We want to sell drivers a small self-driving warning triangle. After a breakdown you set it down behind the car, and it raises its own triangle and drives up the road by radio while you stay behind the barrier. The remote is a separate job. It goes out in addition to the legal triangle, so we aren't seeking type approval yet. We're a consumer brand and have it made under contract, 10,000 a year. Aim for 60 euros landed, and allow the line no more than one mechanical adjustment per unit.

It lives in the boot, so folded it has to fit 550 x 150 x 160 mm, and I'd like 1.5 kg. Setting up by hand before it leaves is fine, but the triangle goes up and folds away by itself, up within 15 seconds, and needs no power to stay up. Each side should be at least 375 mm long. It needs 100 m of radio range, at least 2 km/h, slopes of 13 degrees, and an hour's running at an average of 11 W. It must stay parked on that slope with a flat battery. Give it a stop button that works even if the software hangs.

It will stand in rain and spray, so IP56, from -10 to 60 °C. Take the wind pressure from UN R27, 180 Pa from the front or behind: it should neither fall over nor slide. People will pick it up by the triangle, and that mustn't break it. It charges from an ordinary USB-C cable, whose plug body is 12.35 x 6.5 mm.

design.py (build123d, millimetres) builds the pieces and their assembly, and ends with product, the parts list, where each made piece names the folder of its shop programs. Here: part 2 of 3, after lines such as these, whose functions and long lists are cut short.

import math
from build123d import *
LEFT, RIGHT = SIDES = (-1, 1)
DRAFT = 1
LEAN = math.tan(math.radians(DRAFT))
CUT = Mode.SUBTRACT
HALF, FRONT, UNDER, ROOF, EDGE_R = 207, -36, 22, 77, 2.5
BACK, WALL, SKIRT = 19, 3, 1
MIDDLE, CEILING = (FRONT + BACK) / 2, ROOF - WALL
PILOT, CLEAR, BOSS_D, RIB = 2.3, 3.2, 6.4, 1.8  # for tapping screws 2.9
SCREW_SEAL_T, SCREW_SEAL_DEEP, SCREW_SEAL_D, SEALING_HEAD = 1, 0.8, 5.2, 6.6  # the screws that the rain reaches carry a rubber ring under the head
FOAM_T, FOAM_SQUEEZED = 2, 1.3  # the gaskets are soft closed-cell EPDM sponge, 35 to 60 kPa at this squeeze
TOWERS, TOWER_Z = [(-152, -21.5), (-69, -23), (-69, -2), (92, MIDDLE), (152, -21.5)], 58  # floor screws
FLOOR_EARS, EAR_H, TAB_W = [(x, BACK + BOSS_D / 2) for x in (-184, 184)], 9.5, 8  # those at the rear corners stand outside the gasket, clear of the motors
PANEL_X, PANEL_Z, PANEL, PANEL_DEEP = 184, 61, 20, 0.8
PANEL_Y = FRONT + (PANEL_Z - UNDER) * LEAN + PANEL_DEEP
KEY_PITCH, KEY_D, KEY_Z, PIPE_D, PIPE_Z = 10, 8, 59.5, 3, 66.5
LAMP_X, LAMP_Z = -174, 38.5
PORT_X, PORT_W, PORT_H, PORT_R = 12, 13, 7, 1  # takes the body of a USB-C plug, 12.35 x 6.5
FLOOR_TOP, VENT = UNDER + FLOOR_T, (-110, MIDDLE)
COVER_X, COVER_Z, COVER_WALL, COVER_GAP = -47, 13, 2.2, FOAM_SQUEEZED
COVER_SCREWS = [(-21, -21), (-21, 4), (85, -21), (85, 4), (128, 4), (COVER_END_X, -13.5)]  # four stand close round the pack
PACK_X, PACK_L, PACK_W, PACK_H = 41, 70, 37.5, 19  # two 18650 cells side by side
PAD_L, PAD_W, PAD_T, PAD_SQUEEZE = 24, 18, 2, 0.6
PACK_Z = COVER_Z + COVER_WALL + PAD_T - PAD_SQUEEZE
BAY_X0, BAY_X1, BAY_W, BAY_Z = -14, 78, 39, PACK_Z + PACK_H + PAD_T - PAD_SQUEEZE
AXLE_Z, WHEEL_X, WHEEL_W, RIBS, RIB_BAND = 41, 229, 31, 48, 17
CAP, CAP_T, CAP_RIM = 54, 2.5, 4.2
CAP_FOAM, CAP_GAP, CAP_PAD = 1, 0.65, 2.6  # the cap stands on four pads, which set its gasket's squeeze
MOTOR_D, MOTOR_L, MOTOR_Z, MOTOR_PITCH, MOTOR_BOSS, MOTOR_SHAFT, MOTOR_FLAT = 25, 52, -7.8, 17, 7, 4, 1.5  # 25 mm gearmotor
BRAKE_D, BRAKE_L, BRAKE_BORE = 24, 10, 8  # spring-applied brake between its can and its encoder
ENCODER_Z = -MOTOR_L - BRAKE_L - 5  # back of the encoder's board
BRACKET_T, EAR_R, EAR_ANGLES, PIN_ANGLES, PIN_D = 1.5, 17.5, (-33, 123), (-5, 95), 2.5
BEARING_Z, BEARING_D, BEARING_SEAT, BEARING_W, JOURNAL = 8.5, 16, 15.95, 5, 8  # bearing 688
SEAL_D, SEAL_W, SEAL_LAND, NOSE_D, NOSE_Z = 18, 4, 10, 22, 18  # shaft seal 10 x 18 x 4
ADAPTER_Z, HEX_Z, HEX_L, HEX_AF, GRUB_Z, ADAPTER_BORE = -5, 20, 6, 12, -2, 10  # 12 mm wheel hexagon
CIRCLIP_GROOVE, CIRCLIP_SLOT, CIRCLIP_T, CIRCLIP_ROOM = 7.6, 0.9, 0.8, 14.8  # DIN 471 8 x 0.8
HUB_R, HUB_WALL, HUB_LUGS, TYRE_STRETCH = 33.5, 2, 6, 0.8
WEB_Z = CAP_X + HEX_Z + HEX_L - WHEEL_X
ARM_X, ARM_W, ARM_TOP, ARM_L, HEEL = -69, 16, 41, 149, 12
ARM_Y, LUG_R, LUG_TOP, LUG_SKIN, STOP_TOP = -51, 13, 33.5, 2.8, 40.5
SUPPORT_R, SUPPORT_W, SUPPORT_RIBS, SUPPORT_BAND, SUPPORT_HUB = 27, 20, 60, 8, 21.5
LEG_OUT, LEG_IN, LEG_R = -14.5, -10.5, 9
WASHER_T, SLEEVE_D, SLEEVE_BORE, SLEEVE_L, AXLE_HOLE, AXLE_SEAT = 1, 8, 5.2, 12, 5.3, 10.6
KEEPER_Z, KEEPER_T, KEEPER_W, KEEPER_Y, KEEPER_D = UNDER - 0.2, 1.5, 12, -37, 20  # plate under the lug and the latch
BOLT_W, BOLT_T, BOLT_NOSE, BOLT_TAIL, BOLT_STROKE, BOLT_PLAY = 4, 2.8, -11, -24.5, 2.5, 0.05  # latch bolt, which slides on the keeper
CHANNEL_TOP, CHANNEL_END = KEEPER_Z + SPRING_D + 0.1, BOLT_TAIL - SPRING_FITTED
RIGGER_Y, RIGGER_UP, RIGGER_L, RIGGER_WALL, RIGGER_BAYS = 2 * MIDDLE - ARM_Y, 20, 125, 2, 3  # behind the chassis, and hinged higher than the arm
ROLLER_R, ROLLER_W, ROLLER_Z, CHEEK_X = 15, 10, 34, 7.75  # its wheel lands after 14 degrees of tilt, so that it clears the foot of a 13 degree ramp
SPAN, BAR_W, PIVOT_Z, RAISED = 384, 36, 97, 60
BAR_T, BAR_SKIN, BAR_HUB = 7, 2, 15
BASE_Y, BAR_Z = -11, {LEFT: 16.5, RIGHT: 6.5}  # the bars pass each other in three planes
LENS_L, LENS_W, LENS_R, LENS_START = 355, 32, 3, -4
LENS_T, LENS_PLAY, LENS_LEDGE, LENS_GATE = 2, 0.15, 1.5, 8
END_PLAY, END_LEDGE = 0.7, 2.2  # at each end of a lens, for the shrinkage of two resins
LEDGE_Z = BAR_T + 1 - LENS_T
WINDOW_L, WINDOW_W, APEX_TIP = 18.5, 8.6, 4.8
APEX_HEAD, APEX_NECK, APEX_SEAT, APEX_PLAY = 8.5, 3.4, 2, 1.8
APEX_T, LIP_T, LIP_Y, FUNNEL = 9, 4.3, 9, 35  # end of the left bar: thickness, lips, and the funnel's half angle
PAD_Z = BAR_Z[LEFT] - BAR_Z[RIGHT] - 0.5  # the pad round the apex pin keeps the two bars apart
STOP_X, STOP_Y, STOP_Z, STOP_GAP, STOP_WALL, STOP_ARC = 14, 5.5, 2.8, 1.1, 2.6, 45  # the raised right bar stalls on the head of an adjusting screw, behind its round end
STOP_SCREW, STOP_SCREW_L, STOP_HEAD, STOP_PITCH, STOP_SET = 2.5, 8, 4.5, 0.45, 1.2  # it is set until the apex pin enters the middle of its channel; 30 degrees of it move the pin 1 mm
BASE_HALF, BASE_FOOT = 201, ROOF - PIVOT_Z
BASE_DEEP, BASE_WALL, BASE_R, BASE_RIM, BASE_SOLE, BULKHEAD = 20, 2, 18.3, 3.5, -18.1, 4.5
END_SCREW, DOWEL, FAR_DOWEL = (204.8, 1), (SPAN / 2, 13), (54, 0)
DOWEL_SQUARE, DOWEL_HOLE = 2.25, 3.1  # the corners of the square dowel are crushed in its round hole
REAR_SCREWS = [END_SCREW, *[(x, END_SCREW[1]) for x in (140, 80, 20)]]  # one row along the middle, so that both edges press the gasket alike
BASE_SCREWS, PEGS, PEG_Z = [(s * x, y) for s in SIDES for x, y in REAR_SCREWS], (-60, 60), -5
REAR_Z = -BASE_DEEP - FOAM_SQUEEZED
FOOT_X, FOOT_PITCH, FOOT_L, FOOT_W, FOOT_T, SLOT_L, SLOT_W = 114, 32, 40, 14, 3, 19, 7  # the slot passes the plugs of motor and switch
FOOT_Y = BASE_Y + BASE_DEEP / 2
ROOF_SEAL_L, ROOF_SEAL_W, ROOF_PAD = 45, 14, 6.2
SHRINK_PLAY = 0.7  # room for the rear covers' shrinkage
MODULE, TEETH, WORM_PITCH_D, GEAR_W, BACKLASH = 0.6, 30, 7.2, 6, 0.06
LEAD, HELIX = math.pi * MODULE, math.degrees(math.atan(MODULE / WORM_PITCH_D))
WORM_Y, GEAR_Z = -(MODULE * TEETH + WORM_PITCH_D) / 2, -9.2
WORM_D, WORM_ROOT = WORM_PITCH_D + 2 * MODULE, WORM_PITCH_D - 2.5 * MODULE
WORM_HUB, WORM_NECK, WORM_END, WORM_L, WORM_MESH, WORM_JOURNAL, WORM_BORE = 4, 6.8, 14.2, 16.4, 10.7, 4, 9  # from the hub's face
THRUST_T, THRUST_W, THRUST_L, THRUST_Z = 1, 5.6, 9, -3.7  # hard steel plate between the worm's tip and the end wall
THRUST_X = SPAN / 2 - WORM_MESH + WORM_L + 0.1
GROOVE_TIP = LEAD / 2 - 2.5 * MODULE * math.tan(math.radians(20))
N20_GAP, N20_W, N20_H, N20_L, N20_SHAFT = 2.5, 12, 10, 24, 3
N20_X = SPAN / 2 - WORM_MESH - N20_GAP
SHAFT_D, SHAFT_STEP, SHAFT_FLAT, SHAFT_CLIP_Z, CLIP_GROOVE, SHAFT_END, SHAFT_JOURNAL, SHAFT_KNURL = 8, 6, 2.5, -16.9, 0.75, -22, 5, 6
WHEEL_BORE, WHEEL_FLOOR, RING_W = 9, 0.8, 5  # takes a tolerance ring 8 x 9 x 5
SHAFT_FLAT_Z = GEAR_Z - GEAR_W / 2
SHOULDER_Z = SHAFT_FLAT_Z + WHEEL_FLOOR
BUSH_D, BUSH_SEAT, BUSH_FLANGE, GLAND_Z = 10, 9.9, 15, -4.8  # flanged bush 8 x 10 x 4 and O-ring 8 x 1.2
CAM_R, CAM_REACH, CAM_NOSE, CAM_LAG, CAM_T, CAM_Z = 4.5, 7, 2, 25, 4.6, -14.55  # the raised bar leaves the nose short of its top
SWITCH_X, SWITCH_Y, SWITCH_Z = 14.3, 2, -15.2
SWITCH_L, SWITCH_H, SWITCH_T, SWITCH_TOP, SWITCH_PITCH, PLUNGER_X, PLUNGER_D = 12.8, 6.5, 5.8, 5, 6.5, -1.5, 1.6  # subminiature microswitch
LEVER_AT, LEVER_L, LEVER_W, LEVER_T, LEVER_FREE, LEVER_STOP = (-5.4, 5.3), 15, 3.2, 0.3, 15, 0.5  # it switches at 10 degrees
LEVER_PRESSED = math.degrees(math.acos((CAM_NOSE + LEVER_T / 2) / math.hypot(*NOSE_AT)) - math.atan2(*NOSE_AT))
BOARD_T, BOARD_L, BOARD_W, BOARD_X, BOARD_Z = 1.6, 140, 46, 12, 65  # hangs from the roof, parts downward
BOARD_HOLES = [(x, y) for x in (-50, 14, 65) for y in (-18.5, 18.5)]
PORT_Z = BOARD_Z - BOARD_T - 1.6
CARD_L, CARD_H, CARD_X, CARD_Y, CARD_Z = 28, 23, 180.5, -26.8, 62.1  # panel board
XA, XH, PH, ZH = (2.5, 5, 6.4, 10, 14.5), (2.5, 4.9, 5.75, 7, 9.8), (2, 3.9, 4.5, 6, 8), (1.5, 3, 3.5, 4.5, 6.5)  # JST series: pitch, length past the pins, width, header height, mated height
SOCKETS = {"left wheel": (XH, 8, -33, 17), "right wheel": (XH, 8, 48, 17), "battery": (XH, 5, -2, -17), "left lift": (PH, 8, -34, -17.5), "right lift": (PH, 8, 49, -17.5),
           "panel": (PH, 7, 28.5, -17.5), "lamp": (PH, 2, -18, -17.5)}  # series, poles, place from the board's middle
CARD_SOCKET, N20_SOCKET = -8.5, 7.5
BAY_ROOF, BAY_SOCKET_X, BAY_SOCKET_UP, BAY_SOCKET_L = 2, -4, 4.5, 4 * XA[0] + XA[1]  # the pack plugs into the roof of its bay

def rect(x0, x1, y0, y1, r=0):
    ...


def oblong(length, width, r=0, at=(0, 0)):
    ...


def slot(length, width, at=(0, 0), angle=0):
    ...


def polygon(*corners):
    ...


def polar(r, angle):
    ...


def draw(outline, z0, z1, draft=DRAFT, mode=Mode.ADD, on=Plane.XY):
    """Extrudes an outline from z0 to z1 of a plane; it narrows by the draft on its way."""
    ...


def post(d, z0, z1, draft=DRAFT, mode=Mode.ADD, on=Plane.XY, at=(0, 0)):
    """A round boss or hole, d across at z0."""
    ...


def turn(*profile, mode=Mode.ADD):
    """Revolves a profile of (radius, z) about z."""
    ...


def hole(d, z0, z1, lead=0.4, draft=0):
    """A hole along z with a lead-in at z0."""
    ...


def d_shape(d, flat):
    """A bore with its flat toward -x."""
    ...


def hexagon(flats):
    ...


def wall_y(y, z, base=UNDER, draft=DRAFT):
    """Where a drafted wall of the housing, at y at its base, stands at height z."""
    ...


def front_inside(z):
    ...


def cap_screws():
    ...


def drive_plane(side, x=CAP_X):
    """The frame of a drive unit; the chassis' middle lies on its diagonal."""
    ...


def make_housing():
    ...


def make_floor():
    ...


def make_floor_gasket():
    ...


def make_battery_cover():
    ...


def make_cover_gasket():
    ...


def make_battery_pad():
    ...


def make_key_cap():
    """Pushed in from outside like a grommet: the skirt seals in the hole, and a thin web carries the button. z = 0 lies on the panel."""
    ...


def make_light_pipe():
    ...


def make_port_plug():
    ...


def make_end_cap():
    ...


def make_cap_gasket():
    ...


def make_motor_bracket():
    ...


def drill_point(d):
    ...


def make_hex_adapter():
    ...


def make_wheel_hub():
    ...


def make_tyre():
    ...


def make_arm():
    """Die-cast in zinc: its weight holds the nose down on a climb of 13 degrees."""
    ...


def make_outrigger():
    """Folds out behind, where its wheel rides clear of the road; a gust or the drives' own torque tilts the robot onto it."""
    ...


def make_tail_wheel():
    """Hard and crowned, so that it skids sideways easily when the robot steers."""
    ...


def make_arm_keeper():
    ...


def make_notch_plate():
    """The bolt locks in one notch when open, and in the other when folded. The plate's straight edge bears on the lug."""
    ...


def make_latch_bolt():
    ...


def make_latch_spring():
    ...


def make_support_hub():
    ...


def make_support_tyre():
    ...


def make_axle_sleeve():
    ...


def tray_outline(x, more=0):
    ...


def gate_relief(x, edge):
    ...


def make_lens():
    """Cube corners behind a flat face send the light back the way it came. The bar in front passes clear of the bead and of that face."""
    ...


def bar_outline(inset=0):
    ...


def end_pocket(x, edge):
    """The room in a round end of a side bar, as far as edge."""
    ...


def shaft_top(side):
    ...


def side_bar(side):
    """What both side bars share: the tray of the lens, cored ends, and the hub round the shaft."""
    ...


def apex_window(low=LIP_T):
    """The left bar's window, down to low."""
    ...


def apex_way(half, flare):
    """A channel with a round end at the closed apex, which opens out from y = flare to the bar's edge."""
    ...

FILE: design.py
def apex_tunnel():
    """The funnel centres the pin's head; then the two lips rise under it, and draw the bars together."""
    roof, mouth = APEX_T - BAR_SKIN, BAR_W / 2 + 1
    with BuildPart() as tunnel:
        draw(apex_way(APEX_HEAD / 2 + APEX_PLAY + 0.1, LIP_Y), 0, APEX_T, 0)
        draw(polygon((-APEX_HEAD, LIP_T + 0.15), (2.3, LIP_T), (LIP_Y, 0.5), (LIP_Y, 0), (mouth, 0), (mouth, roof + 0.3), (-APEX_HEAD, roof - 0.1)), SPAN - BAR_W, SPAN + BAR_W, 0, Mode.INTERSECT, Plane.YZ)
        draw(apex_way(APEX_NECK / 2 + APEX_PLAY, LIP_Y - 1), 0, LIP_T + 0.5, 0)
    return tunnel.part


def make_left_bar():
    skin, tunnel, window = APEX_T - BAR_SKIN, apex_tunnel(), apex_window()
    with BuildPart() as bar:
        side_bar(LEFT)
        with Locations(Pos(SPAN, 0) * Rot(0, 0, RAISED)):
            draw(oblong(WINDOW_L + 3, WINDOW_W + 3, 2), skin, 0)
        draw(apex_way(APEX_HEAD / 2 + APEX_PLAY + BAR_SKIN, LIP_Y - 0.6) & bar_outline(BAR_SKIN / 2), skin, 0)
        add([tunnel, window], mode=CUT)
        with Locations(Pos(SPAN, 0) * Rot(0, 0, RAISED)):
            draw(rect(-5.4, 0.6 - WINDOW_L / 2, 0.6 - WINDOW_W / 2, WINDOW_W / 2 - 0.6, 0.6), LIP_T, 0, 3, CUT)
    return bar.part


def arc_block(inner, outer, start, arc):
    with BuildSketch() as outline:
        Circle(outer)
        Circle(inner, mode=CUT)
        add(polygon((0, 0), polar(2 * outer, start), polar(2 * outer, start + arc)), mode=Mode.INTERSECT)
    return outline.sketch


def stop_outline():
    """The wall that meets the stop screw squarely, with its web to the hub and its buttress along the bar's rim."""
    face, r = STOP_Y - (BAR_Z[RIGHT] - STOP_Z) * math.tan(math.radians(0.6)), BAR_W / 2
    heel, back = STOP_X - STOP_HEAD / 2 - 0.6, face + STOP_WALL
    run, rise = polar(BAR_HUB / 2, 90 - RAISED)  # the web stands on a rib of the round end
    with BuildSketch() as outline:
        add(polygon((heel - run, face - rise), (heel, face), (r, face), (heel + run, back + rise), (heel - run, back - rise)))
        add(arc_block(r - BAR_SKIN, r + 1, math.degrees(math.atan2(face + 1, STOP_X + 2)), STOP_ARC))
        Circle(r, mode=Mode.INTERSECT)
    return outline.sketch.rotate(Axis.Z, RAISED - 180)


def make_right_bar():
    skin, boss = BAR_T - BAR_SKIN, APEX_NECK / 2 + 2.3
    with BuildPart() as bar:
        side_bar(RIGHT)
        draw(stop_outline(), 0, STOP_GAP - BAR_Z[RIGHT], 0.6)
        draw(stop_outline() & end_pocket(0, BAR_HUB / 2), LEDGE_Z - BAR_SKIN, 0, 0)
        with Locations((SPAN, 0)):  # boss of the apex pin, and the cone up which the left bar rides if the two stand too close
            turn((0, BAR_T), (boss + 5.5, BAR_T), (boss + 0.5, PAD_Z), (0, PAD_Z))
            turn((0, skin), (boss + 4.8, skin), (boss + 0.3, PAD_Z - 2.2), (0, PAD_Z - 2.2), mode=CUT)
            post(2 * boss, PAD_Z - 2, APEX_SEAT - 1.6)
            hole(APEX_NECK - 0.1, PAD_Z, APEX_SEAT, 0.3)
    return bar.part


def apex_profile():
    """The apex pin, from the floor of its hole to the dimple in its head."""
    neck, head = APEX_NECK / 2, BAR_Z[LEFT] - BAR_Z[RIGHT] + LIP_T + 0.5 - APEX_SEAT
    tip = head + 1.6
    return [(0, 0), (neck - 0.3, 0), (neck, 0.5), (neck, head), (APEX_HEAD / 2, head), (APEX_HEAD / 2, head + 0.7), (APEX_TIP / 2, tip), (1.1, tip), (0.6, tip - 0.6), (0, tip - 0.6)]


def make_apex_pin():
    with BuildPart() as pin:
        turn(*apex_profile())
    return pin.part


def base_body(inset, z0, z1, sole, draft=DRAFT, mode=Mode.ADD):
    """The bottom bar's outline: round ends over a square foot."""
    draw(slot(SPAN + 2 * (BASE_R - inset), 2 * (BASE_R - inset)), z0, z1, draft, mode)
    draw(rect(inset - BASE_HALF, BASE_HALF - inset, sole, 0, 1), z0, z1, draft, mode)


def lift_pad(side, x0, x1, y0, y1, z0, z1, draft=0.6, mode=Mode.ADD):
    draw(rect(side * x0, side * x1, y0, y1), z0, z1, draft, mode)


def make_bottom_bar():
    wall, rim, worm_x = -BASE_WALL, -BASE_DEEP, SPAN / 2 - WORM_MESH
    ledge = BASE_RIM + 1 - LENS_T
    with BuildPart() as bar:
        base_body(0, rim, 0, BASE_FOOT - 1)
        split(bisect_by=Plane.XZ.offset(-BASE_FOOT), keep=Keep.BOTTOM)
        draw(tray_outline(0, 1.6), 0, BASE_RIM)
        draw(tray_outline(0), ledge, BASE_RIM, -2, CUT)
        draw(gate_relief(0, 1), BASE_RIM, ledge, 2, CUT)
        draw(oblong(LENS_L - 2 * END_LEDGE, LENS_W - 2 * LENS_LEDGE, 1.5), ledge, 0, mode=CUT)
        seat = STOP_Y - STOP_SCREW - STOP_SET  # boss of the right bar's stop screw
        draw(rect(SPAN / 2 + STOP_X - 2.8, SPAN / 2 + STOP_X + 2.8, -STOP_Y, seat), 0, BAR_Z[RIGHT] - STOP_GAP)
        with Locations(Plane.XZ * Pos(SPAN / 2 + STOP_X, STOP_Z)):
            hole(STOP_SCREW - 0.4, -seat, STOP_Y, 0.25)

        # the rest lies behind the lens
        base_body(BASE_WALL, rim, wall, BASE_SOLE, mode=CUT)
        for x in PEGS:
            post(3, -BASE_FOOT, 1.4 - BASE_FOOT, 10, on=Plane.XZ, at=(x, PEG_Z))
        for side in SIDES:  # bulkhead between the two covers, web of the outer boss, and the holes of each cover's dowels
            lift_pad(side, BULKHEAD - BASE_WALL / 2, BULKHEAD + BASE_WALL / 2, BASE_FOOT + 1, BASE_R - 1, wall, rim)
            x, y = side * (END_SCREW[0] - SPAN / 2), END_SCREW[1]
            with Locations(Pos(side * SPAN / 2, 0) * Rot(0, 0, math.degrees(math.atan2(y, x)))):
                draw(rect(math.hypot(x, y), BASE_R - 1, -1.5, 1.5), wall, rim, 0.6)
            with Locations((side * DOWEL[0], DOWEL[1])):
                draw(rect(-2.8, 2.8, -2.8, BASE_R - DOWEL[1] - 0.3, 2.7) + rect(-2.8, 2.8, 0, BASE_R - DOWEL[1] - 1), wall, rim, 0.6)
                hole(DOWEL_HOLE, rim, wall - 1, 0.3, 0.5)
            with Locations((side * FAR_DOWEL[0], FAR_DOWEL[1])):
                draw(slot(5.6 + SHRINK_PLAY, 5.6), wall, rim)
                draw(slot(PIN_D + 0.14 + SHRINK_PLAY, PIN_D + 0.14), rim, wall - 1, 0.5, CUT)
        with Locations(*BASE_SCREWS):
            post(5.2, wall, REAR_Z, 0.6)
            hole(1.8, REAR_Z, REAR_Z + 9, 0.3, 0.5)
        post(9, -BASE_FOOT, -BASE_FOOT - 0.6, 10, CUT, Plane.XZ, (0, rim / 2))  # clears the gate on the housing's roof
        for side in SIDES:
            with Locations((side * SPAN / 2, 0)):
                post(BUSH_D + 4.5, wall, GEAR_Z + GEAR_W / 2 + 0.2)
                hole(BUSH_SEAT, 0, GLAND_Z)
                post(SHAFT_D + 0.4, 0, GEAR_Z, 0, CUT)

            # cradle of the motor, and saddle of the worm, whose thrust goes through a steel plate into a block on the end wall
            sole, top, back = BASE_FOOT + 1, WORM_Y + N20_H / 2, GEAR_Z - N20_W / 2
            lift_pad(side, N20_X - N20_L + 1, N20_X + 1, WORM_Y - 0.8, WORM_Y + 0.8, wall, GEAR_Z + N20_W / 2)
            lift_pad(side, N20_X - N20_L + 1, N20_X + 1, top, top + 1.6, wall, back)
            lift_pad(side, N20_X - N20_L - 1.5, N20_X - N20_L - 0.1, sole, WORM_Y - 3.2, wall, back)
            lift_pad(side, N20_X, worm_x - 0.1, sole, top + 1.5, wall, back)
            draw(slot(20, 4.6, (WORM_Y, GEAR_Z - 7.7), 90), side * (N20_X - 0.01), side * worm_x, 0, CUT, Plane.YZ)
            saddle, behind = worm_x + WORM_END + 0.3, THRUST_X + THRUST_T
            block = [(saddle, sole), (saddle, WORM_Y + 3.3), (THRUST_X - 0.6, WORM_Y + 4.2), (behind + 1.5, WORM_Y + 4.2), (behind + 6, WORM_Y + 1.8), (BASE_HALF - 1, WORM_Y - 3), (BASE_HALF - 1, sole)]
            draw(polygon(*[(side * x, y) for x, y in block]), wall, THRUST_Z - THRUST_L + 0.2, 0.6)
            draw(slot(20, WORM_JOURNAL + 0.15, (WORM_Y, GEAR_Z - 8 + 0.075), 90), side * (worm_x + WORM_END), side * (THRUST_X + 0.2), 0, CUT, Plane.YZ)
            lift_pad(side, THRUST_X - 0.15, behind + 0.08, WORM_Y - THRUST_W / 2 - 0.2, WORM_Y + THRUST_W / 2 + 0.2, THRUST_Z - THRUST_L, THRUST_Z, 0.5, CUT)

            # pedestal and pegs of the switch
            x, seat = SPAN / 2 - SWITCH_X, SWITCH_Z + SWITCH_T / 2
            lift_pad(side, x - 1.5, x + 1.3, SWITCH_Y - 5.5, SWITCH_Y + 5.5, wall, seat)
            for way in SIDES:
                post(1.9, seat, seat - 4, 1, at=(side * x, SWITCH_Y + way * SWITCH_PITCH / 2))

            # guides of the bracket, its screw holes and the cable slot
            for way in SIDES:
                x = FOOT_X + way * FOOT_L / 2
                lift_pad(side, x + way * 0.2, x + way * 1.8, sole, BASE_SOLE + FOOT_T + 1.9, wall, rim + 2)
                lift_pad(side, x - way * 1.8, x + way * 1.6, BASE_SOLE + FOOT_T + 0.45, BASE_SOLE + FOOT_T + 2, wall, rim + 2)
                post(3.6, -BASE_FOOT, -BASE_SOLE - 0.5, 0, CUT, Plane.XZ, (side * FOOT_X + way * FOOT_PITCH / 2, rim / 2))
            draw(slot(SLOT_L, SLOT_W, (side * FOOT_X, rim / 2)), -BASE_FOOT, -BASE_SOLE - 0.5, mode=CUT, on=Plane.XZ)
    return bar.part


def rear_cover(side):
    """Each half is dowelled beside its own pivot, so that the shaft stands square whatever the moulding shrinks."""
    outer, worm_x = REAR_Z - BASE_WALL, SPAN / 2 - WORM_MESH
    base_body(0, REAR_Z, outer, BASE_FOOT + 0.2, 1.5)
    lift_pad(side, 0.5, SPAN, -BAR_W, BAR_W, REAR_Z, outer, 1.5, Mode.INTERSECT)
    for y in (BASE_R - 4, BASE_FOOT + 4.2):  # ribs that keep the gasket pressed between the screws
        lift_pad(side, BULKHEAD + 3.5, SPAN / 2 - 8, y - 0.75, y + 0.75, REAR_Z, REAR_Z + 3, 1)
    with Locations(*[(side * x, y) for x, y in REAR_SCREWS]):
        post(2.2 + SHRINK_PLAY, REAR_Z, outer, 0, CUT)
    with Locations((side * DOWEL[0], DOWEL[1], REAR_Z)):
        draw(oblong(DOWEL_SQUARE, DOWEL_SQUARE), 0, 3.3, 0.6)
        draw(oblong(DOWEL_SQUARE - 0.1, DOWEL_SQUARE - 0.1), 3.3, 4, 25)
    with Locations((side * FAR_DOWEL[0], FAR_DOWEL[1], REAR_Z)):
        turn((0, 0), (PIN_D / 2, 0), (PIN_D / 2, 3.4), (PIN_D / 2 - 0.4, 4), (0, 4))
    with Locations((side * SPAN / 2, 0)):  # rear bearing of the pivot shaft
        post(9.4, REAR_Z, SHAFT_CLIP_Z - 1.4)
        post(9.4, outer, SHAFT_END - 2.3, 10)
        hole(SHAFT_JOURNAL + 0.1, SHAFT_CLIP_Z - 1.4, SHAFT_END - 0.5)
    lift_pad(side, N20_X - N20_L + 2, N20_X - 0.3, WORM_Y - 0.8, WORM_Y + 0.8, REAR_Z, GEAR_Z - N20_W / 2, 1)  # holds the motor
    lift_pad(side, worm_x + WORM_END + 0.4, worm_x + WORM_L - 0.3, WORM_Y - 1.9, WORM_Y + 1.9, REAR_Z, GEAR_Z - WORM_JOURNAL / 2 - 0.1, 1)  # closes the saddle
    lift_pad(side, worm_x + WORM_END + 0.8, THRUST_X + THRUST_T - 0.1, WORM_Y - 1.2, WORM_Y + 1.2, REAR_Z, THRUST_Z - THRUST_L - 0.3, 1)  # keeps the thrust plate in
    lift_pad(side, SPAN / 2 - SWITCH_X + 1.5, SPAN / 2 - SWITCH_X + 3, SWITCH_Y - 5, SWITCH_Y + 5, REAR_Z, SWITCH_Z - SWITCH_T / 2 - 0.1, 1)  # keeps the switch on its pegs


def make_left_rear_cover():
    with BuildPart() as cover:
        rear_cover(LEFT)
    return cover.part


def make_right_rear_cover():
    with BuildPart() as cover:
        rear_cover(RIGHT)
    return cover.part


def make_rear_gasket():
    with BuildPart() as gasket:
        base_body(0, 0, FOAM_T, BASE_FOOT + 0.2, 0)
        base_body(3.05, 0, FOAM_T, BASE_FOOT + 3.25, 0, CUT)
        draw(rect(-BULKHEAD - 2, BULKHEAD + 2, BASE_FOOT + 1, BASE_R - 1), 0, FOAM_T, 0)
    return gasket.part


def make_triangle_bracket():
    with BuildPart() as bracket:
        draw(oblong(FOOT_L, FOOT_W, 2), 0, FOOT_T, 0)
        draw(slot(SLOT_L + 1, SLOT_W + 1), 0, FOOT_T, 0, CUT)  # stands back from the leads
        with GridLocations(FOOT_PITCH, 0, 2, 1):
            post(3, 0, FOOT_T, 0, CUT)  # M3
    return bracket.part


def make_roof_seal():
    with BuildPart() as seal:
        draw(oblong(ROOF_SEAL_L, ROOF_SEAL_W, 2.5), 0, FOAM_T, 0)
        draw(slot(SLOT_L, SLOT_W), 0, FOAM_T, 0, CUT)
        with GridLocations(FOOT_PITCH, 0, 2, 1):
            post(ROOF_PAD + 0.4, 0, FOAM_T, 0, CUT)
    return seal.part


# Lifting drive

def pivot_shaft(side):
    """z = 0 lies on the bottom bar's face. The top end is knurled, and the side bar is moulded round it; the worm wheel is pressed up to the shoulder."""
    top, r, step, groove, journal = shaft_top(side), SHAFT_D / 2, SHAFT_STEP / 2, SHAFT_CLIP_Z - CLIP_GROOVE, SHAFT_JOURNAL / 2
    turn((0, SHAFT_END), (journal - 0.4, SHAFT_END), (journal, SHAFT_END + 0.4), (journal, groove), (2, groove), (2, SHAFT_CLIP_Z), (step - 0.3, SHAFT_CLIP_Z), (step, SHAFT_CLIP_Z + 0.8),
         (step, SHOULDER_Z), (r - 0.3, SHOULDER_Z), (r, SHOULDER_Z + 0.8), (r, top), (0, top))
    draw(rect(-SHAFT_D, -SHAFT_FLAT, -r, r), SHAFT_FLAT_Z, SHAFT_END, 0, CUT)


def make_left_shaft():
    with BuildPart() as shaft:
        pivot_shaft(LEFT)
    return shaft.part


def make_right_shaft():
    with BuildPart() as shaft:
        pivot_shaft(RIGHT)
    return shaft.part


def make_worm():
    """Single start, right hand; the lead angle is under 5 degrees, so it holds the bar without power."""
    r, root, flank = WORM_D / 2, WORM_ROOT / 2, math.tan(math.radians(20))
    with BuildPart() as groove:
        with BuildLine() as path:
            Helix(LEAD, LEAD, WORM_PITCH_D / 2)
        mouth = GROOVE_TIP / 2 + (r + 0.2 - root) * flank
        with BuildSketch(Plane.XZ):
            Polygon((root, -GROOVE_TIP / 2), (r + 0.2, -mouth), (r + 0.2, mouth), (root, GROOVE_TIP / 2), align=None)
        sweep(path=path.line, is_frenet=True)
    with BuildPart() as worm:
        turn((0, 0), (r - 0.3, 0), (r, 0.3), (r, WORM_HUB), (root - 0.15, WORM_HUB), (root - 0.15, WORM_NECK), (r, WORM_NECK), (r, WORM_END - 1), (r - 1, WORM_END),
             (WORM_JOURNAL / 2, WORM_END), (WORM_JOURNAL / 2, WORM_L - 0.3), (WORM_JOURNAL / 2 - 0.3, WORM_L), (0, WORM_L))
        for k in range(-3, 3):
            with Locations((0, 0, WORM_MESH + k * LEAD)):
                add(groove.part, mode=CUT)
        turn((0, 0), (N20_SHAFT / 2 + 0.3, 0), (N20_SHAFT / 2, 0.3), (N20_SHAFT / 2, WORM_BORE), (1.4, WORM_BORE), (1.4, WORM_BORE + 0.6), (0, WORM_BORE + 0.6 + drill_point(2.8)), mode=CUT)
        post(2, 0, r + 1, 0, CUT, Plane.YZ, (0, WORM_HUB / 2))  # M2
    return worm.part


def make_thrust_plate():
    with BuildPart() as plate:
        draw(oblong(THRUST_L, THRUST_W, 1), 0, THRUST_T, 0)
    return plate.part


def make_worm_wheel():
    pitch = MODULE * TEETH / 2
    base, tip, root = pitch * math.cos(math.radians(20)), pitch + MODULE, pitch - 1.25 * MODULE
    involute = lambda r: math.tan(math.acos(min(base / r, 1))) - math.acos(min(base / r, 1))
    half = lambda r: math.degrees((LEAD - 2 * BACKLASH) / 4 / pitch + involute(pitch) - involute(r))
    twist = math.degrees(GEAR_W * math.tan(math.radians(HELIX)) / pitch)
    with BuildSketch() as teeth:
        with BuildLine():
            for k in range(TEETH):
                a = 360 * k / TEETH - twist / 2
                ThreePointArc(*[polar(r, a - half(r)) for r in (root, pitch, tip)])
                Line(polar(tip, a - half(tip)), polar(tip, a + half(tip)))
                ThreePointArc(*[polar(r, a + half(r)) for r in (tip, pitch, root)])
                Line(polar(root, a + half(root)), polar(root, a + 360 / TEETH - half(root)))
        make_face()
    with BuildPart() as wheel:
        add(Solid.extrude_linear_with_rotation(teeth.face().moved(Pos(0, 0, -GEAR_W / 2)), (0, 0, 0), (0, 0, GEAR_W), twist))
        hole(WHEEL_BORE, GEAR_W / 2, WHEEL_FLOOR - GEAR_W / 2, 0.2)  # its floor keeps the tolerance ring in
        post(SHAFT_STEP + 0.5, 0, -GEAR_W, 0, CUT)
    return wheel.part


def make_switch_cam():
    way = math.degrees(math.acos((CAM_R - CAM_NOSE) / CAM_REACH))
    flank = [polar(CAM_R, 180 - way), (polar(CAM_NOSE, 180 - way)[0] - CAM_REACH, polar(CAM_NOSE, way)[1])]
    with BuildSketch() as outline:
        Circle(CAM_R)
        with Locations((-CAM_REACH, 0)):
            Circle(CAM_NOSE)
        add(polygon(*flank, *[(x, -y) for x, y in flank[::-1]]))
    with BuildPart() as cam:
        draw(outline.sketch, -CAM_T / 2, CAM_T / 2, 0.6)
        draw(d_shape(SHAFT_STEP + 0.1, SHAFT_FLAT + 0.05), -CAM_T, CAM_T, 0, CUT)
    return cam.part


# Boards

def make_main_board():
    with BuildPart() as board:
        draw(oblong(BOARD_L, BOARD_W, 2), 0, BOARD_T, 0)
        with Locations(*BOARD_HOLES):
            post(CLEAR, 0, BOARD_T, 0, CUT)
    return board.part


def make_panel_board():
    with BuildPart() as board:
        draw(oblong(CARD_L, CARD_H, 1), 0, BOARD_T, 0)
    return board.part


# Bought parts

def make_wheel_motor():
    """Gearbox and can, and the encoder behind the brake; the face is z = 0."""
    r, board, boss = MOTOR_D / 2, ENCODER_Z, BRAKE_BORE / 2
    with BuildPart() as motor:
        turn((0, board - 7), (7, board - 7), (7, board - 2), (1, board - 2), (1, board), (12, board), (12, board + 1.6), (boss, board + 1.6), (boss, -MOTOR_L), (r - 0.3, -MOTOR_L), (r - 0.3, -21), (r, -21), (r, 0),
             (MOTOR_BOSS / 2, 0), (MOTOR_BOSS / 2, 2.5), (MOTOR_SHAFT / 2 + 0.03, 2.5), (MOTOR_SHAFT / 2 + 0.03, -3), (6, -3), (6, -6), (0, -6))
        with PolarLocations(MOTOR_PITCH / 2, 2, 45):
            post(3, 0, -5, 0, CUT)
    return motor.part


def make_wheel_brake():
    """Flange, friction disc, armature and coil, from the can backward. The inside is not drawn"""
    r, disc = BRAKE_D / 2, BRAKE_D / 2 - 2.5
    with BuildPart() as brake:
        turn((BRAKE_BORE / 2, 0), (r, 0), (r, -1), (disc, -1), (disc, -2.5), (r, -2.5), (r, -3.5), (r - 1, -3.5), (r - 1, -3.7), (r, -3.7), (r, 0.4 - BRAKE_L), (r - 0.4, -BRAKE_L), (BRAKE_BORE / 2, -BRAKE_L))
        with PolarLocations(r - 1.2, 3):
            post(2, -1, -2.5, 0)
    return brake.part


def make_wheel_motor_shaft():
    with BuildPart() as shaft:
        post(11.8, -5.9, -3.1, 0)
        post(MOTOR_SHAFT, -3.1, 3, 0)
        draw(d_shape(MOTOR_SHAFT, MOTOR_FLAT), 3, 12.5, 0)
    return shaft.part


def make_lift_motor():
    """N20 with an open gearbox, and an encoder whose board carries the socket; the face is z = 0."""
    socket = ENCODER_SOCKET * make_socket(ZH, 6)
    with BuildPart() as motor:
        draw(oblong(N20_W, N20_H), 0, -1.5, 0)
        draw(oblong(N20_W, N20_H), -8, -9, 0)
        with Locations((4.9, -3.9), (-4.9, 3.9)):
            post(2, -1.5, -8, 0)
        post(5.8, -8, -5, 0, at=(-1.8, -1.8))
        post(4, 0, 0.8, 0)
        post(N20_SHAFT + 0.06, 0.8, -1.5, 0, CUT)
        with BuildSketch(Plane.XY.offset(-9)):
            Circle(N20_W / 2)
            Rectangle(N20_W + 1, N20_H, mode=Mode.INTERSECT)
        extrude(amount=9 - N20_L)
        post(5, -N20_L, -N20_L - 2, 0)
        draw(rect(-N20_W / 2, N20_W / 2, -N20_H / 2, N20_SOCKET + 2), -N20_L - 2, -N20_L - 3, 0)
        add(socket)
        turn((0, -27), (0.5, -27), (0.5, -29), (3.8, -29), (3.8, -32), (0, -32))
    return motor.part


def make_lift_motor_shaft():
    with BuildPart() as shaft:
        post(7.4, -4.5, -1.7, 0)
        post(N20_SHAFT, -1.7, 1, 0)
        draw(d_shape(N20_SHAFT, 1), 1, 10, 0)
    return shaft.part


def make_switch():
    """The case lies on z = 0, with the origin between its mounting holes and the lever at +y."""
    middle = SWITCH_TOP - SWITCH_H / 2
    with BuildPart() as case:
        with Locations((0, middle, SWITCH_T / 2)):
            Box(SWITCH_L, SWITCH_H, SWITCH_T)
        chamfer(case.edges().filter_by(Axis.Z), 0.4)
        with GridLocations(SWITCH_PITCH, 0, 2, 1):
            post(2, 0, SWITCH_T, 0, CUT)
        with Locations((PLUNGER_X, SWITCH_TOP - 1.4, SWITCH_T / 2)):
            Box(PLUNGER_D + 0.9, 2.8, PLUNGER_D + 0.1, mode=CUT)
        with Locations((*LEVER_AT, SWITCH_T / 2)):
            Cylinder(0.65, LEVER_W + 0.2, mode=CUT)
        with BuildSketch(Plane.XY.offset(SWITCH_T - 1.2)):  # joint of case and cover
            with Locations((0, middle)):
                Rectangle(SWITCH_L, SWITCH_H)
                Rectangle(SWITCH_L - 0.4, SWITCH_H - 0.4, mode=CUT)
        extrude(amount=0.15, mode=CUT)
    return case.part

def make_switch_lever():
    """The lever at rest, with the plunger that follows it."""
    head, foot = (PLUNGER_X - LEVER_AT[0]) * math.tan(math.radians(LEVER_FREE)) + LEVER_AT[1] - 0.1, SWITCH_TOP - 1
    with BuildPart() as lever:
        with Locations(Pos(*LEVER_AT, SWITCH_T / 2) * Rot(0, 0, LEVER_FREE)):
            Cylinder(0.6, LEVER_W)
            with Locations((LEVER_L / 2, 0, 0)):
                Box(LEVER_L, LEVER_T, LEVER_W)
        with Locations(Pos(PLUNGER_X, (head + foot) / 2, SWITCH_T / 2) * Rot(90, 0, 0)):
            Cylinder(PLUNGER_D / 2, head - foot)
    return lever.part


def make_battery():
    with BuildPart() as pack:
        draw(slot(PACK_W, PACK_H, (0, PACK_H / 2)), -PACK_L / 2, PACK_L / 2, 0, on=Plane.YZ)
        fillet(pack.faces().filter_by(Plane.YZ).edges(), 1)
    return pack.part


def make_socket(series, poles):
    pitch, more, width, height, _ = series
    length = pitch * (poles - 1) + more
    with BuildPart() as socket:
        draw(oblong(length, width), 0, height, 0)
        draw(oblong(length - 1.4, width - 1.4), 1.8, height, 0, CUT)
        draw(rect(-0.7, 0.7, 0, width), 2.5, height, 0, CUT)  # keyway
    return socket.part


def make_bay_socket():
    """A flange lies on the panel, and a barb at each end catches behind it."""
    socket, end, under = make_socket(XA, 5), BAY_SOCKET_L / 2, BAY_SOCKET_UP + BAY_ROOF + 0.05
    with BuildPart() as receptacle:
        add(socket)
        draw(oblong(BAY_SOCKET_L + 3, XA[2] + 3), BAY_SOCKET_UP - 1.2, BAY_SOCKET_UP, 0)
        draw(oblong(BAY_SOCKET_L - 1.4, XA[2] - 1.4), 1.8, BAY_SOCKET_UP, 0, CUT)
        draw(rect(-0.7, 0.7, 0, XA[2] / 2), 2.5, BAY_SOCKET_UP, 0, CUT)
        for side in SIDES:
            draw(polygon((side * end, under), (side * (end + 0.6), under), (side * end, under + 2.5)), -1.5, 1.5, 0, on=Plane.XZ)
    return receptacle.part


def make_plug(series, poles):
    pitch, more, width, height, mated = series
    length = pitch * (poles - 1) + more
    with BuildPart() as plug:
        draw(oblong(length - 1.4, width - 1.36), 1.8, mated, 0)
        draw(oblong(length - 0.2, width - 1.36), mated - 1, mated, 0)
        draw(rect(-0.6, 0.6, 0, width / 2), 3, height, 0)  # key
        with GridLocations(pitch, 0, poles, 1):
            draw(oblong(1.2, 1.6), mated, mated - 0.6, 0, CUT)
    return plug.part


def make_screw(d, length, head, high, drive, pointed=False):
    """A pan head with a cross recess, or a button head with a hexagon socket that is drive across flats."""
    rim, top = (0.15 * high, 0.32 * head) if drive else (0.5 * high, 0.32 * head)
    tip = [(0.1 * d, -length), (d / 2, 0.8 * d - length)] if pointed else [(0.38 * d, -length), (d / 2, 0.12 * d - length)]
    with BuildPart() as screw:
        with BuildSketch(Plane.XZ):
            with BuildLine():
                Polyline((top, high), (0, high), (0, -length), *tip, (d / 2, 0), (head / 2, 0), (head / 2, rim))
                RadiusArc((head / 2, rim), (top, high), -0.5 * head)
            make_face()
        revolve(axis=Axis.Z)
        if drive:
            draw(hexagon(drive), high, 0.35 * high, 0, CUT)
        else:
            for size in ((0.55 * head, 0.13 * head), (0.13 * head, 0.55 * head)):
                draw(oblong(*size), high, 0.35 * high, 5, CUT)
    return screw.part


def make_set_screw(d, length):
    with BuildPart() as screw:
        turn((0, -length), (0.38 * d, -length), (d / 2, 0.12 * d - length), (d / 2, 0), (0, 0))
        draw(hexagon(0.48 * d), 0, -0.39 * length, 0, CUT)
    return screw.part


def make_sealing_screw(d):
    """A groove under the head holds the rubber ring captive."""
    plain = make_screw(d, 9.5, SEALING_HEAD, 2.8, 0, True)
    with BuildPart() as screw:
        add(plain)
        turn((d / 2, 0), (SCREW_SEAL_D / 2 + 0.15, 0), (SCREW_SEAL_D / 2 + 0.15, SCREW_SEAL_DEEP), (d / 2, SCREW_SEAL_DEEP), mode=CUT)
    return screw.part


def make_stop_screw():
    """A socket head with a flat top, on a shank that rolls its own thread."""
    r, head = STOP_SCREW / 2, STOP_HEAD / 2
    with BuildPart() as screw:
        turn((0, -STOP_SCREW_L), (r - 0.3, -STOP_SCREW_L), (r, 1 - STOP_SCREW_L), (r, 0), (head, 0), (head, STOP_SCREW - 0.2), (head - 0.2, STOP_SCREW), (0, STOP_SCREW))
        draw(hexagon(2), STOP_SCREW, 1.1, 0, CUT)
    return screw.part


def make_lock_nut():
    with BuildPart() as nut:
        draw(hexagon(8), 0, 4.7, 0)
        turn((0, 4.7), (3.75, 4.7), (3.75, 5.6), (3.2, 6.2), (0, 6.2))
        post(5, 0, 6.2, 0, CUT)
    return nut.part


def make_ring(bore, outside, z0, z1):
    """Washers, tolerance rings and bearing rings."""
    with BuildPart() as ring:
        turn((bore / 2, z0), (outside / 2, z0), (outside / 2, z1), (bore / 2, z1))
    return ring.part


def make_clip(groove, outside):
    with BuildPart() as clip:
        with BuildSketch():
            Circle(outside / 2)
            Circle(groove / 2, mode=CUT)
            add(polygon((0, -0.42 * groove), (outside, -0.6 * groove), (outside, 0.6 * groove), (0, 0.42 * groove)), mode=CUT)
        extrude(amount=0.7)
    return clip.part


def make_circlip():
    inner, lug, band = CIRCLIP_GROOVE / 2, 3.2, 1.5
    with BuildPart() as clip:
        with BuildSketch():
            with Locations((0, 0.2 * band)):
                Circle(inner + 0.8 * band)
            add(rect(-3.3, 3.3, -inner - lug, -0.6 * inner))
            Circle(inner + lug, mode=Mode.INTERSECT)
            Circle(inner, mode=CUT)
            add(rect(-0.9, 0.9, -inner - 2 * lug, 0), mode=CUT)
            with Locations((-2.1, -5.4), (2.1, -5.4)):  # for the pliers
                Circle(0.6, mode=CUT)
        extrude(amount=CIRCLIP_T)
    return clip.part


def make_bush():
    bore = SHAFT_D / 2 + 0.025  # E10 once it is pressed in
    with BuildPart() as bush:
        turn((bore, -3), (BUSH_D / 2 - 0.3, -3), (BUSH_D / 2, -2.5), (BUSH_D / 2, 0), (BUSH_FLANGE / 2, 0), (BUSH_FLANGE / 2, 1), (bore + 0.3, 1), (bore, 0.7))
    return bush.part


def make_o_ring():
    with BuildPart() as ring:
        Torus(SHAFT_D / 2 + 0.6, 0.6)
    return ring.part


def make_shaft_seal():
    r, outer = SEAL_LAND / 2 - 0.25, SEAL_D / 2 + 0.15  # lip and skin are drawn unsqueezed
    with BuildPart() as seal:
        turn((outer - 0.3, 0), (outer, 0.4), (outer, SEAL_W), (r + 0.9, SEAL_W), (r + 0.8, 2.9), (r, 1.1), (r + 0.9, 0.2), (r + 1.5, 0.4), (r + 1.3, 2.9), (outer - 1.4, 2.9), (outer - 1.4, 0))
    return seal.part


def make_lamp():
    with BuildPart() as lamp:
        post(3, 1, 5.15, 0)
        fillet(lamp.edges().group_by(Axis.Z)[-1], 1.4)
        post(3.8, 0, 1, 0)
        with GridLocations(2.5, 0, 2, 1):
            draw(oblong(0.5, 0.5), 0, -4, 0)
    return lamp.part


def make_vent():
    with BuildPart() as vent:
        post(8, 0, 0.3, 0)
    return vent.part


# Places

DOWN = Rot(180, 0, 0)
UNITS = [drive_plane(side).location for side in SIDES]
WHEELS = [drive_plane(side, WHEEL_X).location for side in SIDES]
ARM = Pos(ARM_X, ARM_Y)
RIGGER = Pos(ARM_X, RIGGER_Y, RIGGER_UP) * Rot(0, 0, 180)
HINGES = [ARM, RIGGER]
TAIL = RIGGER * Pos(0, -RIGGER_L, ROLLER_Z) * Rot(0, -90, 0)
LATCH_SPRING = Pos(0, BOLT_TAIL, (KEEPER_Z + CHANNEL_TOP) / 2) * Rot(90, 0, 0)
SUPPORT = ARM * Pos(0, -ARM_L, SUPPORT_R) * Rot(0, 90, 0)
AXLE_ENDS = [SUPPORT * Pos(0, 0, LEG_IN + SLEEVE_L), TAIL * Pos(0, 0, CHEEK_X)]
BASE = Plane((0, BASE_Y, PIVOT_Z), x_dir=(1, 0, 0), z_dir=(0, -1, 0)).location
BARS = [BASE * Pos(side * SPAN / 2, 0, BAR_Z[side]) * Rot(0, 0, 90 + side * (90 - RAISED)) for side in SIDES]
PIVOTS = [BASE * Pos(side * SPAN / 2, 0) * Rot(0, 0, 90 - side * 90) for side in SIDES]  # x points outward
CAMS = [pivot * Rot(0, 0, side * CAM_LAG) for pivot, side in zip(PIVOTS, SIDES)]  # the flat and the nose point along -x
LIFTS = lambda z: [BASE * Pos(side * SPAN / 2, 0, z) * Rot(0, 90 - side * 90, 0) for side in SIDES]  # x outward, y up
WORMS = [lift * Pos(-WORM_MESH, WORM_Y) * Rot(0, 90, 0) for lift in LIFTS(GEAR_Z)]
WORM_TURN = Rot(0, 0, -90)
SWITCHES = [lift * Pos(-SWITCH_X, SWITCH_Y, -SWITCH_T / 2) * Rot(0, 0, -90) for lift in LIFTS(SWITCH_Z)]
ENCODER_SOCKET = Pos(0, N20_SOCKET, -N20_L - 3) * DOWN
SWITCH_SOCKET = Pos(0, SWITCH_TOP - SWITCH_H, SWITCH_T / 2) * Rot(90, 0, 0)
MOTOR_PLUGS = [worm * Pos(0, 0, -N20_GAP) * ENCODER_SOCKET for worm in WORMS]
BAY_SOCKET = Pos(BAY_SOCKET_X, MIDDLE, BAY_Z + BAY_ROOF + BAY_SOCKET_UP) * Rot(0, 0, 90) * DOWN
BOARD = Pos(BOARD_X, MIDDLE, BOARD_Z) * DOWN
CARD = Pos(CARD_X, CARD_Y, CARD_Z) * Rot(90, 0, 0)
FLOOR_SEATS = [Pos(*at, TOWER_Z - 2.2) * DOWN for at in TOWERS]
COVER_SEATS = [Pos(*at, UNDER - 2.5) * DOWN for at in COVER_SCREWS]
REAR_SEATS = [BASE * Pos(*at, REAR_Z - BASE_WALL) * DOWN for at in BASE_SCREWS]
on_board = lambda *names: [BOARD * Pos(SOCKETS[name][2], -SOCKETS[name][3], BOARD_T) for name in names]
PANEL_SOCKETS = [*on_board("panel"), CARD * Pos(0, CARD_SOCKET) * DOWN]

if __name__ == "__main__":
    tapping = make_screw(2.9, 9.5, 5.5, 2.4, 0, True)
    motor_screw, foot_screw, wheel_screw = make_screw(3, 5, 5.6, 2.4, 0), make_screw(3, 10, 5.6, 2.4, 0), make_screw(4, 10, 7.6, 2.2, 2.5)
    lens, pad, pipe = make_lens(), make_battery_pad(), make_light_pipe()
    sealing, under_head = make_sealing_screw(2.9), Pos(0, 0, SCREW_SEAL_DEEP - SCREW_SEAL_T)
    under_keeper = lambda y: Pos(0, y, KEEPER_Z - KEEPER_T) * DOWN
    copies = lambda piece, places, shift=Location(): [place * shift * piece for place in places]
    assembly = Compound(children=[
        make_housing(),  # Housing-1
        make_floor(),  # Floor-1
        Pos(0, 0, FLOOR_TOP) * make_floor_gasket(),  # Floor gasket-1
        Pos(*VENT, FLOOR_TOP) * make_vent(),  # Vent membrane-1
        make_battery_cover(),  # Battery cover-1
        Pos(0, 0, UNDER - COVER_GAP) * make_cover_gasket(),  # Cover gasket-1
        Pos(PACK_X, MIDDLE, PACK_Z) * make_battery(),  # Battery pack-1
        *[Pos(PACK_X, MIDDLE, z) * pad for z in (COVER_Z + COVER_WALL, BAY_Z - PAD_T)],  # Battery pad
        *copies(sealing, FLOOR_SEATS),  # Floor screw
        *[Pos(*at, UNDER) * DOWN * tapping for at in FLOOR_EARS],  # Floor corner screw
        *copies(sealing, COVER_SEATS),  # Cover screw
        *copies(make_ring(2.9, SCREW_SEAL_D, 0, SCREW_SEAL_T), FLOOR_SEATS + COVER_SEATS, under_head),  # Screw seal
        BOARD * make_main_board(),  # Main board-1
        *[BOARD * Pos(*at, BOARD_T) * tapping for at in BOARD_HOLES],  # Board screw
        CARD * make_panel_board(),  # Panel board-1
        *copies(make_key_cap(), [Pos(PANEL_X + side * KEY_PITCH / 2, PANEL_Y, KEY_Z) for side in SIDES], Rot(90, 0, 0)),  # Key cap
        *[Pos(PANEL_X + side * KEY_PITCH / 2, front_inside(PIPE_Z), PIPE_Z) * Rot(90, 0, 0) * pipe for side in SIDES],  # Light pipe
        Pos(LAMP_X, front_inside(LAMP_Z) + 1.03, LAMP_Z) * Rot(90, 0, 0) * make_lamp(),  # Running lamp-1
        Pos(PORT_X, wall_y(BACK, PORT_Z), PORT_Z) * Rot(DRAFT - 90, 0, 0) * make_port_plug(),  # Port plug-1
        *copies(make_socket(XH, 8), on_board("left wheel", "right wheel")),  # Wheel socket
        *copies(make_plug(XH, 8), on_board("left wheel", "right wheel")),  # Wheel plug
        *copies(make_socket(PH, 8), on_board("left lift", "right lift")),  # Lift socket
        *copies(make_plug(PH, 8), on_board("left lift", "right lift")),  # Lift plug
        *copies(make_socket(PH, 7), PANEL_SOCKETS),  # Panel socket
        *copies(make_plug(PH, 7), PANEL_SOCKETS),  # Panel plug
        *copies(make_socket(XH, 5), on_board("battery")),  # Battery socket
        *copies(make_plug(XH, 5), on_board("battery")),  # Battery plug
        *copies(make_socket(PH, 2), on_board("lamp")),  # Lamp socket
        *copies(make_plug(PH, 2), on_board("lamp")),  # Lamp plug
        BAY_SOCKET * make_bay_socket(),  # Bay socket-1
        BAY_SOCKET * make_plug(XA, 5),  # Pack plug-1

        *copies(make_end_cap(), UNITS),  # End cap
        *copies(make_cap_gasket(), UNITS, Pos(0, 0, -CAP_FOAM)),  # Cap gasket
        *[unit * Pos(*at, CAP_T) * tapping for unit in UNITS for at in cap_screws()],  # Cap screw
        *copies(make_motor_bracket(), UNITS, Pos(0, 0, MOTOR_Z)),  # Motor bracket
        *[unit * Pos(*polar(EAR_R, a), MOTOR_Z) * DOWN * tapping for unit in UNITS for a in EAR_ANGLES],  # Bracket screw
        *copies(make_wheel_motor(), UNITS, Pos(0, 0, MOTOR_Z)),  # Wheel motor
        *copies(make_wheel_motor_shaft(), UNITS, Pos(0, 0, MOTOR_Z)),  # Wheel motor shaft
        *copies(make_wheel_brake(), UNITS, Pos(0, 0, MOTOR_Z - MOTOR_L)),  # Wheel brake
        *[unit * Pos(*polar(MOTOR_PITCH / 2, a), MOTOR_Z + BRACKET_T) * motor_screw for unit in UNITS for a in (45, 225)],  # Motor screw with thread lock
        *copies(make_hex_adapter(), UNITS),  # Hex adapter
        *copies(make_set_screw(3, 3), UNITS, Pos(-MOTOR_FLAT - 3, 0, GRUB_Z) * Rot(0, -90, 0)),  # Adapter set screw with thread lock
        *copies(make_ring(JOURNAL, 10.6, 0, BEARING_W), UNITS, Pos(0, 0, BEARING_Z)),  # Bearing inner ring
        *copies(make_ring(10.8, BEARING_D, 0, BEARING_W), UNITS, Pos(0, 0, BEARING_Z)),  # Bearing outer ring
        *copies(make_circlip(), UNITS, Pos(0, 0, BEARING_Z - CIRCLIP_T - 0.02)),  # Adapter clip
        *copies(make_shaft_seal(), UNITS, Pos(0, 0, BEARING_Z + BEARING_W)),  # Shaft seal
        *copies(make_wheel_hub(), WHEELS),  # Wheel hub
        *copies(make_tyre(), WHEELS),  # Tyre
        *copies(make_ring(4.3, 9, 0, 0.8), WHEELS, Pos(0, 0, WEB_Z + HUB_WALL)),  # Wheel washer
        *copies(wheel_screw, WHEELS, Pos(0, 0, WEB_Z + HUB_WALL + 0.8)),  # Wheel screw with nylon patch

        ARM * make_arm(),  # Arm-1
        *copies(make_arm_keeper(), HINGES, Pos(0, 0, KEEPER_Z - KEEPER_T)),  # Arm keeper
        ARM * under_keeper(0) * make_screw(5, 12, 9.5, 2.75, 3),  # Spigot screw with nylon patch-1
        ARM * under_keeper(KEEPER_Y) * make_screw(3, 8, 5.6, 2.4, 0),  # Keeper screw with nylon patch-1
        *copies(make_notch_plate(), HINGES, Pos(0, 0, UNDER)),  # Notch plate
        *copies(make_latch_bolt(), HINGES, Pos(0, 0, KEEPER_Z + BOLT_PLAY)),  # Latch bolt
        *copies(make_latch_spring(), HINGES, LATCH_SPRING),  # Latch spring
        RIGGER * make_outrigger(),  # Outrigger-1
        RIGGER * under_keeper(0) * make_screw(4.8, 13, 9.1, 4, 0, True),  # Outrigger spigot screw-1
        RIGGER * under_keeper(KEEPER_Y) * tapping,  # Outrigger screw-1
        TAIL * make_tail_wheel(),  # Tail wheel-1
        SUPPORT * make_support_hub(),  # Support hub-1
        SUPPORT * make_support_tyre(),  # Support tyre-1
        *copies(make_axle_sleeve(), [SUPPORT * Pos(0, 0, LEG_IN), TAIL * Pos(0, 0, -SLEEVE_L / 2)]),  # Axle sleeve
        *copies(make_screw(5, 25, 9.5, 2.75, 3), [SUPPORT * Pos(0, 0, LEG_OUT), TAIL * Pos(0, 0, -CHEEK_X)], DOWN),  # Axle screw
        *copies(make_ring(5.3, 10, 0, WASHER_T), AXLE_ENDS),  # Axle washer
        *copies(make_lock_nut(), AXLE_ENDS, Pos(0, 0, WASHER_T)),  # Axle nut

        BASE * make_bottom_bar(),  # Bottom bar-1
        BARS[0] * make_left_bar(),  # Left bar-1
        BARS[1] * make_right_bar(),  # Right bar-1
        *copies(lens, BARS, Pos(LENS_START + LENS_L / 2, 0, LEDGE_Z)),  # Lens
        BASE * Pos(0, 0, BASE_RIM + 1 - LENS_T) * Rot(0, 0, 180) * lens,  # Lens-3
        BARS[1] * Pos(SPAN, 0, APEX_SEAT) * make_apex_pin(),  # Apex pin-1
        BASE * Pos(SPAN / 2 + STOP_X, STOP_Y - STOP_SCREW, STOP_Z) * Rot(-90, 0, 0) * make_stop_screw(),  # Stop screw-1
        CAMS[0] * make_left_shaft(),  # Left shaft-1
        CAMS[1] * make_right_shaft(),  # Right shaft-1
        *copies(make_bush(), PIVOTS),  # Pivot bush
        *copies(make_o_ring(), PIVOTS, Pos(0, 0, GLAND_Z + 0.8)),  # Pivot O-ring
        *copies(make_worm_wheel(), PIVOTS, Pos(0, 0, GEAR_Z)),  # Worm wheel
        *copies(make_ring(SHAFT_D - 0.04, WHEEL_BORE + 0.04, 0, RING_W), PIVOTS, Pos(0, 0, SHOULDER_Z)),  # Tolerance ring
        *copies(make_switch_cam(), CAMS, Pos(0, 0, CAM_Z)),  # Switch cam
        *copies(make_clip(4, 9), [BASE * Pos(side * SPAN / 2, 0) for side in SIDES], Pos(0, 0, SHAFT_CLIP_Z - 0.72) * Rot(0, 0, 90)),  # Pivot clip
        *copies(make_worm(), WORMS, WORM_TURN),  # Worm
        *copies(make_set_screw(2, 3), WORMS, WORM_TURN * Pos(4, 0, WORM_HUB / 2) * Rot(0, 90, 0)),  # Worm set screw with thread lock
        *copies(make_thrust_plate(), LIFTS(THRUST_Z - THRUST_L / 2), Pos(THRUST_X - SPAN / 2, WORM_Y) * Rot(0, 90, 0)),  # Thrust plate
        *copies(make_lift_motor(), WORMS, Pos(0, 0, -N20_GAP)),  # Lift motor
        *copies(make_lift_motor_shaft(), WORMS, Pos(0, 0, -N20_GAP) * WORM_TURN * Rot(0, 0, 180)),  # Lift motor shaft
        *copies(make_switch(), SWITCHES),  # Limit switch
        *copies(make_switch_lever(), SWITCHES, Pos(*LEVER_AT) * Rot(0, 0, LEVER_PRESSED - LEVER_FREE) * Pos(*LEVER_AT).inverse()),  # Switch lever
        *copies(make_socket(PH, 2), SWITCHES, SWITCH_SOCKET),  # Switch socket
        *copies(make_plug(PH, 2), SWITCHES, SWITCH_SOCKET),  # Switch plug
        *copies(make_plug(ZH, 6), MOTOR_PLUGS),  # Lift motor plug
        BASE * make_left_rear_cover(),  # Left rear cover-1
        BASE * make_right_rear_cover(),  # Right rear cover-1
        BASE * Pos(0, 0, -BASE_DEEP - FOAM_T) * make_rear_gasket(),  # Rear gasket-1
        *copies(make_sealing_screw(2.2), REAR_SEATS),  # Rear screw
        *copies(make_ring(2.2, SCREW_SEAL_D, 0, SCREW_SEAL_T), REAR_SEATS, under_head),  # Rear screw seal
        *copies(make_triangle_bracket(), [Pos(side * FOOT_X, FOOT_Y, PIVOT_Z + BASE_SOLE + BASE_DEEP / 2 * LEAN) * Rot(-DRAFT, 0, 0) for side in SIDES]),  # Triangle bracket
        *copies(make_roof_seal(), [Pos(side * FOOT_X, FOOT_Y, ROOF - FOAM_SQUEEZED) for side in SIDES]),  # Roof seal
        *[Pos(side * FOOT_X + way * FOOT_PITCH / 2, FOOT_Y, CEILING) * DOWN * foot_screw for side in SIDES for way in SIDES],  # Triangle screw with nylon patch
    ])

    def made(material, finish, folder=None, **more):
        return {"material": material, "finish": finish, "folder": folder, **more}

    def bought(name, material, finish, grams, **more):
        return {"bought": name, "material": material, "finish": finish, "grams": grams, **more}

    def standard(name, finish="stainless steel"):
        return {"bought": name, "finish": finish}

    def thread(d, pitch, start, end, male=False):
        return {"male": male, "d": d, "pitch": pitch, "from": start, "to": end}

    def numbered(name, first, last):
        return [f"{name}-{k}" for k in range(first, last + 1)]

    def put(names, way=None, travel=30):
        return {"put": [names] if isinstance(names, str) else names, **({"from": way, "travel": travel} if way else {})}

    def at(place, *point):
        return list((place * Pos(*point)).position)

    def along(place, *way):
        return [round(b - a, 6) for a, b in zip(at(place, 0, 0, 0), at(place, *way))]

    def cable(d, finish, *points):
        return {"d": d, "finish": finish, "through": [["chassis", list(point), list(way)] for point, way in points]}

    def plug_top(name, x=0):
        return at(on_board(name)[0], x, 0, SOCKETS[name][0][4])

    UP, BELOW, AHEAD, BEHIND = [0, 0, 1], [0, 0, -1], [0, -1, 0], [0, 1, 0]
    BLACK, GLOSS, FOAM, TYRE = "#1a1a1b plastic", "#0a0a0b plastic", "black foam", "#3f4042 rubber"
    WHEEL_MOTOR = "gear motor 25 mm, 6 V, 47:1, 210 rpm, 0.56 N m at stall, with spring-applied brake 0.01 N m, coil 6 V 0.9 W, 48 count Hall encoder, suppression capacitors"
    LIFT_MOTOR = "micro metal gear motor N20, 6 V, 100 rpm, encoder with JST ZH 6-pole socket"
    SWITCH = "subminiature microswitch with 15 mm lever, 13 x 6, with JST PH 2-pole socket"
    SEALING = {d: f"sealing tapping screw {d} x 9.5, stainless, with captive EPDM ring" for d in (2.2, 2.9)}
    CONNECTORS = {"Wheel": ("XH", 8, 2), "Lift": ("PH", 8, 2), "Panel": ("PH", 7, 2), "Battery": ("XH", 5, 1), "Lamp": ("PH", 2, 1)}
    pieces = {
        "Housing": made("ASA", GLOSS), "Floor": made("ASA", BLACK), "Battery cover": made("ASA", GLOSS), "End cap": made("PA6-GF30", BLACK),
        "Floor gasket": made("foam", FOAM), "Cover gasket": made("foam", FOAM), "Battery pad": made("foam", FOAM),
        "Cap gasket": made("foam", FOAM), "Rear gasket": made("foam", FOAM), "Roof seal": made("foam", FOAM),
        "Key cap": made("silicone", "#55565a rubber"), "Port plug": made("silicone", "black rubber"), "Light pipe": made("PC", "clear"),
        "Main board": made("FR4", "green plastic"), "Panel board": made("FR4", "green plastic"),
        "Motor bracket": made("steel DC01", "zinc steel"), "Wheel hub": made("ASA", BLACK), "Tyre": made("rubber NR", TYRE),
        "Hex adapter": made("brass C360", "brass"),
        "Arm": made("zinc", "#222224 paint"), "Arm keeper": made("stainless steel 304", "stainless steel"), "Notch plate": made("stainless steel 420", "blackened steel"), "Outrigger": made("PA6-GF30", BLACK),
        "Latch bolt": made("sintered stainless steel", "stainless steel"), "Latch spring": made("stainless steel 304", "stainless steel"), "Tail wheel": made("PA6", BLACK),
        "Support hub": made("PA6", BLACK), "Support tyre": made("TPU", "#2c2c2e rubber"), "Axle sleeve": made("stainless steel 303", "stainless steel"),
        "Bottom bar": made("ASA", GLOSS), "Left rear cover": made("ASA", BLACK), "Right rear cover": made("ASA", BLACK), "Left bar": made("ASA", BLACK), "Right bar": made("ASA", BLACK),
        "Lens": made("acrylic", "#e0040f plastic"), "Apex pin": made("stainless steel 304", "stainless steel"), "Triangle bracket": made("steel DC01", "zinc steel"),
        "Left shaft": made("stainless steel 303", "stainless steel"), "Right shaft": made("stainless steel 303", "stainless steel"),
        "Worm": made("stainless steel 303", "stainless steel"), "Worm wheel": made("brass C360", "brass"), "Switch cam": made("acetal (POM)", "white plastic"),
        "Thrust plate": made("stainless spring steel 301", "stainless steel"),

        "Wheel motor": bought(WHEEL_MOTOR, "steel", "zinc steel", 98, threads=[thread(3, 0.5, [*polar(MOTOR_PITCH / 2, a), 0], [*polar(MOTOR_PITCH / 2, a), -5]) for a in (45, 225)]),
        "Wheel motor shaft": bought(WHEEL_MOTOR, "steel", "steel", 4), "Wheel brake": bought(WHEEL_MOTOR, "steel", "blackened steel", 21),
        "Lift motor": bought(LIFT_MOTOR, "steel", "zinc steel", 10.5), "Lift motor shaft": bought(LIFT_MOTOR, "steel", "steel", 1.5),
        "Limit switch": bought(SWITCH, "pbt", "black plastic", 0.45), "Switch lever": bought(SWITCH, "stainless steel 301", "stainless steel", 0.1), "Switch socket": bought(SWITCH, "PA66", "white plastic", 0.15),
        "Switch plug": bought("JST PH 2-pole crimp housing", "PA66", "white plastic", 0.2), "Lift motor plug": bought("JST ZH 6-pole crimp housing", "PA66", "white plastic", 0.2),
        "Bay socket": bought("JST XA 5-pole panel-lock receptacle", "PA66", "white plastic", 0.8), "Pack plug": bought("JST XA 5-pole crimp housing", "PA66", "white plastic", 0.8),
        "Stop screw": bought("thread-rolling screw DIN 7500 E M2.5 x 8, socket head, stainless", "stainless steel", "stainless steel", 0.55,
                             threads=[thread(STOP_SCREW, -STOP_PITCH, [0, 0, 0], [0, 0, -STOP_SCREW_L], True)]),
        "Adapter clip": bought("shaft circlip DIN 471 8 x 0.8, groove 7.6 x 0.9", "spring steel", "blackened spring steel", 0.235, flexible=True),
        "Running lamp": bought("LED 3 mm, white, 20 mA, pre-wired with 250 mm leads", "epoxy", "white plastic", 0.1),
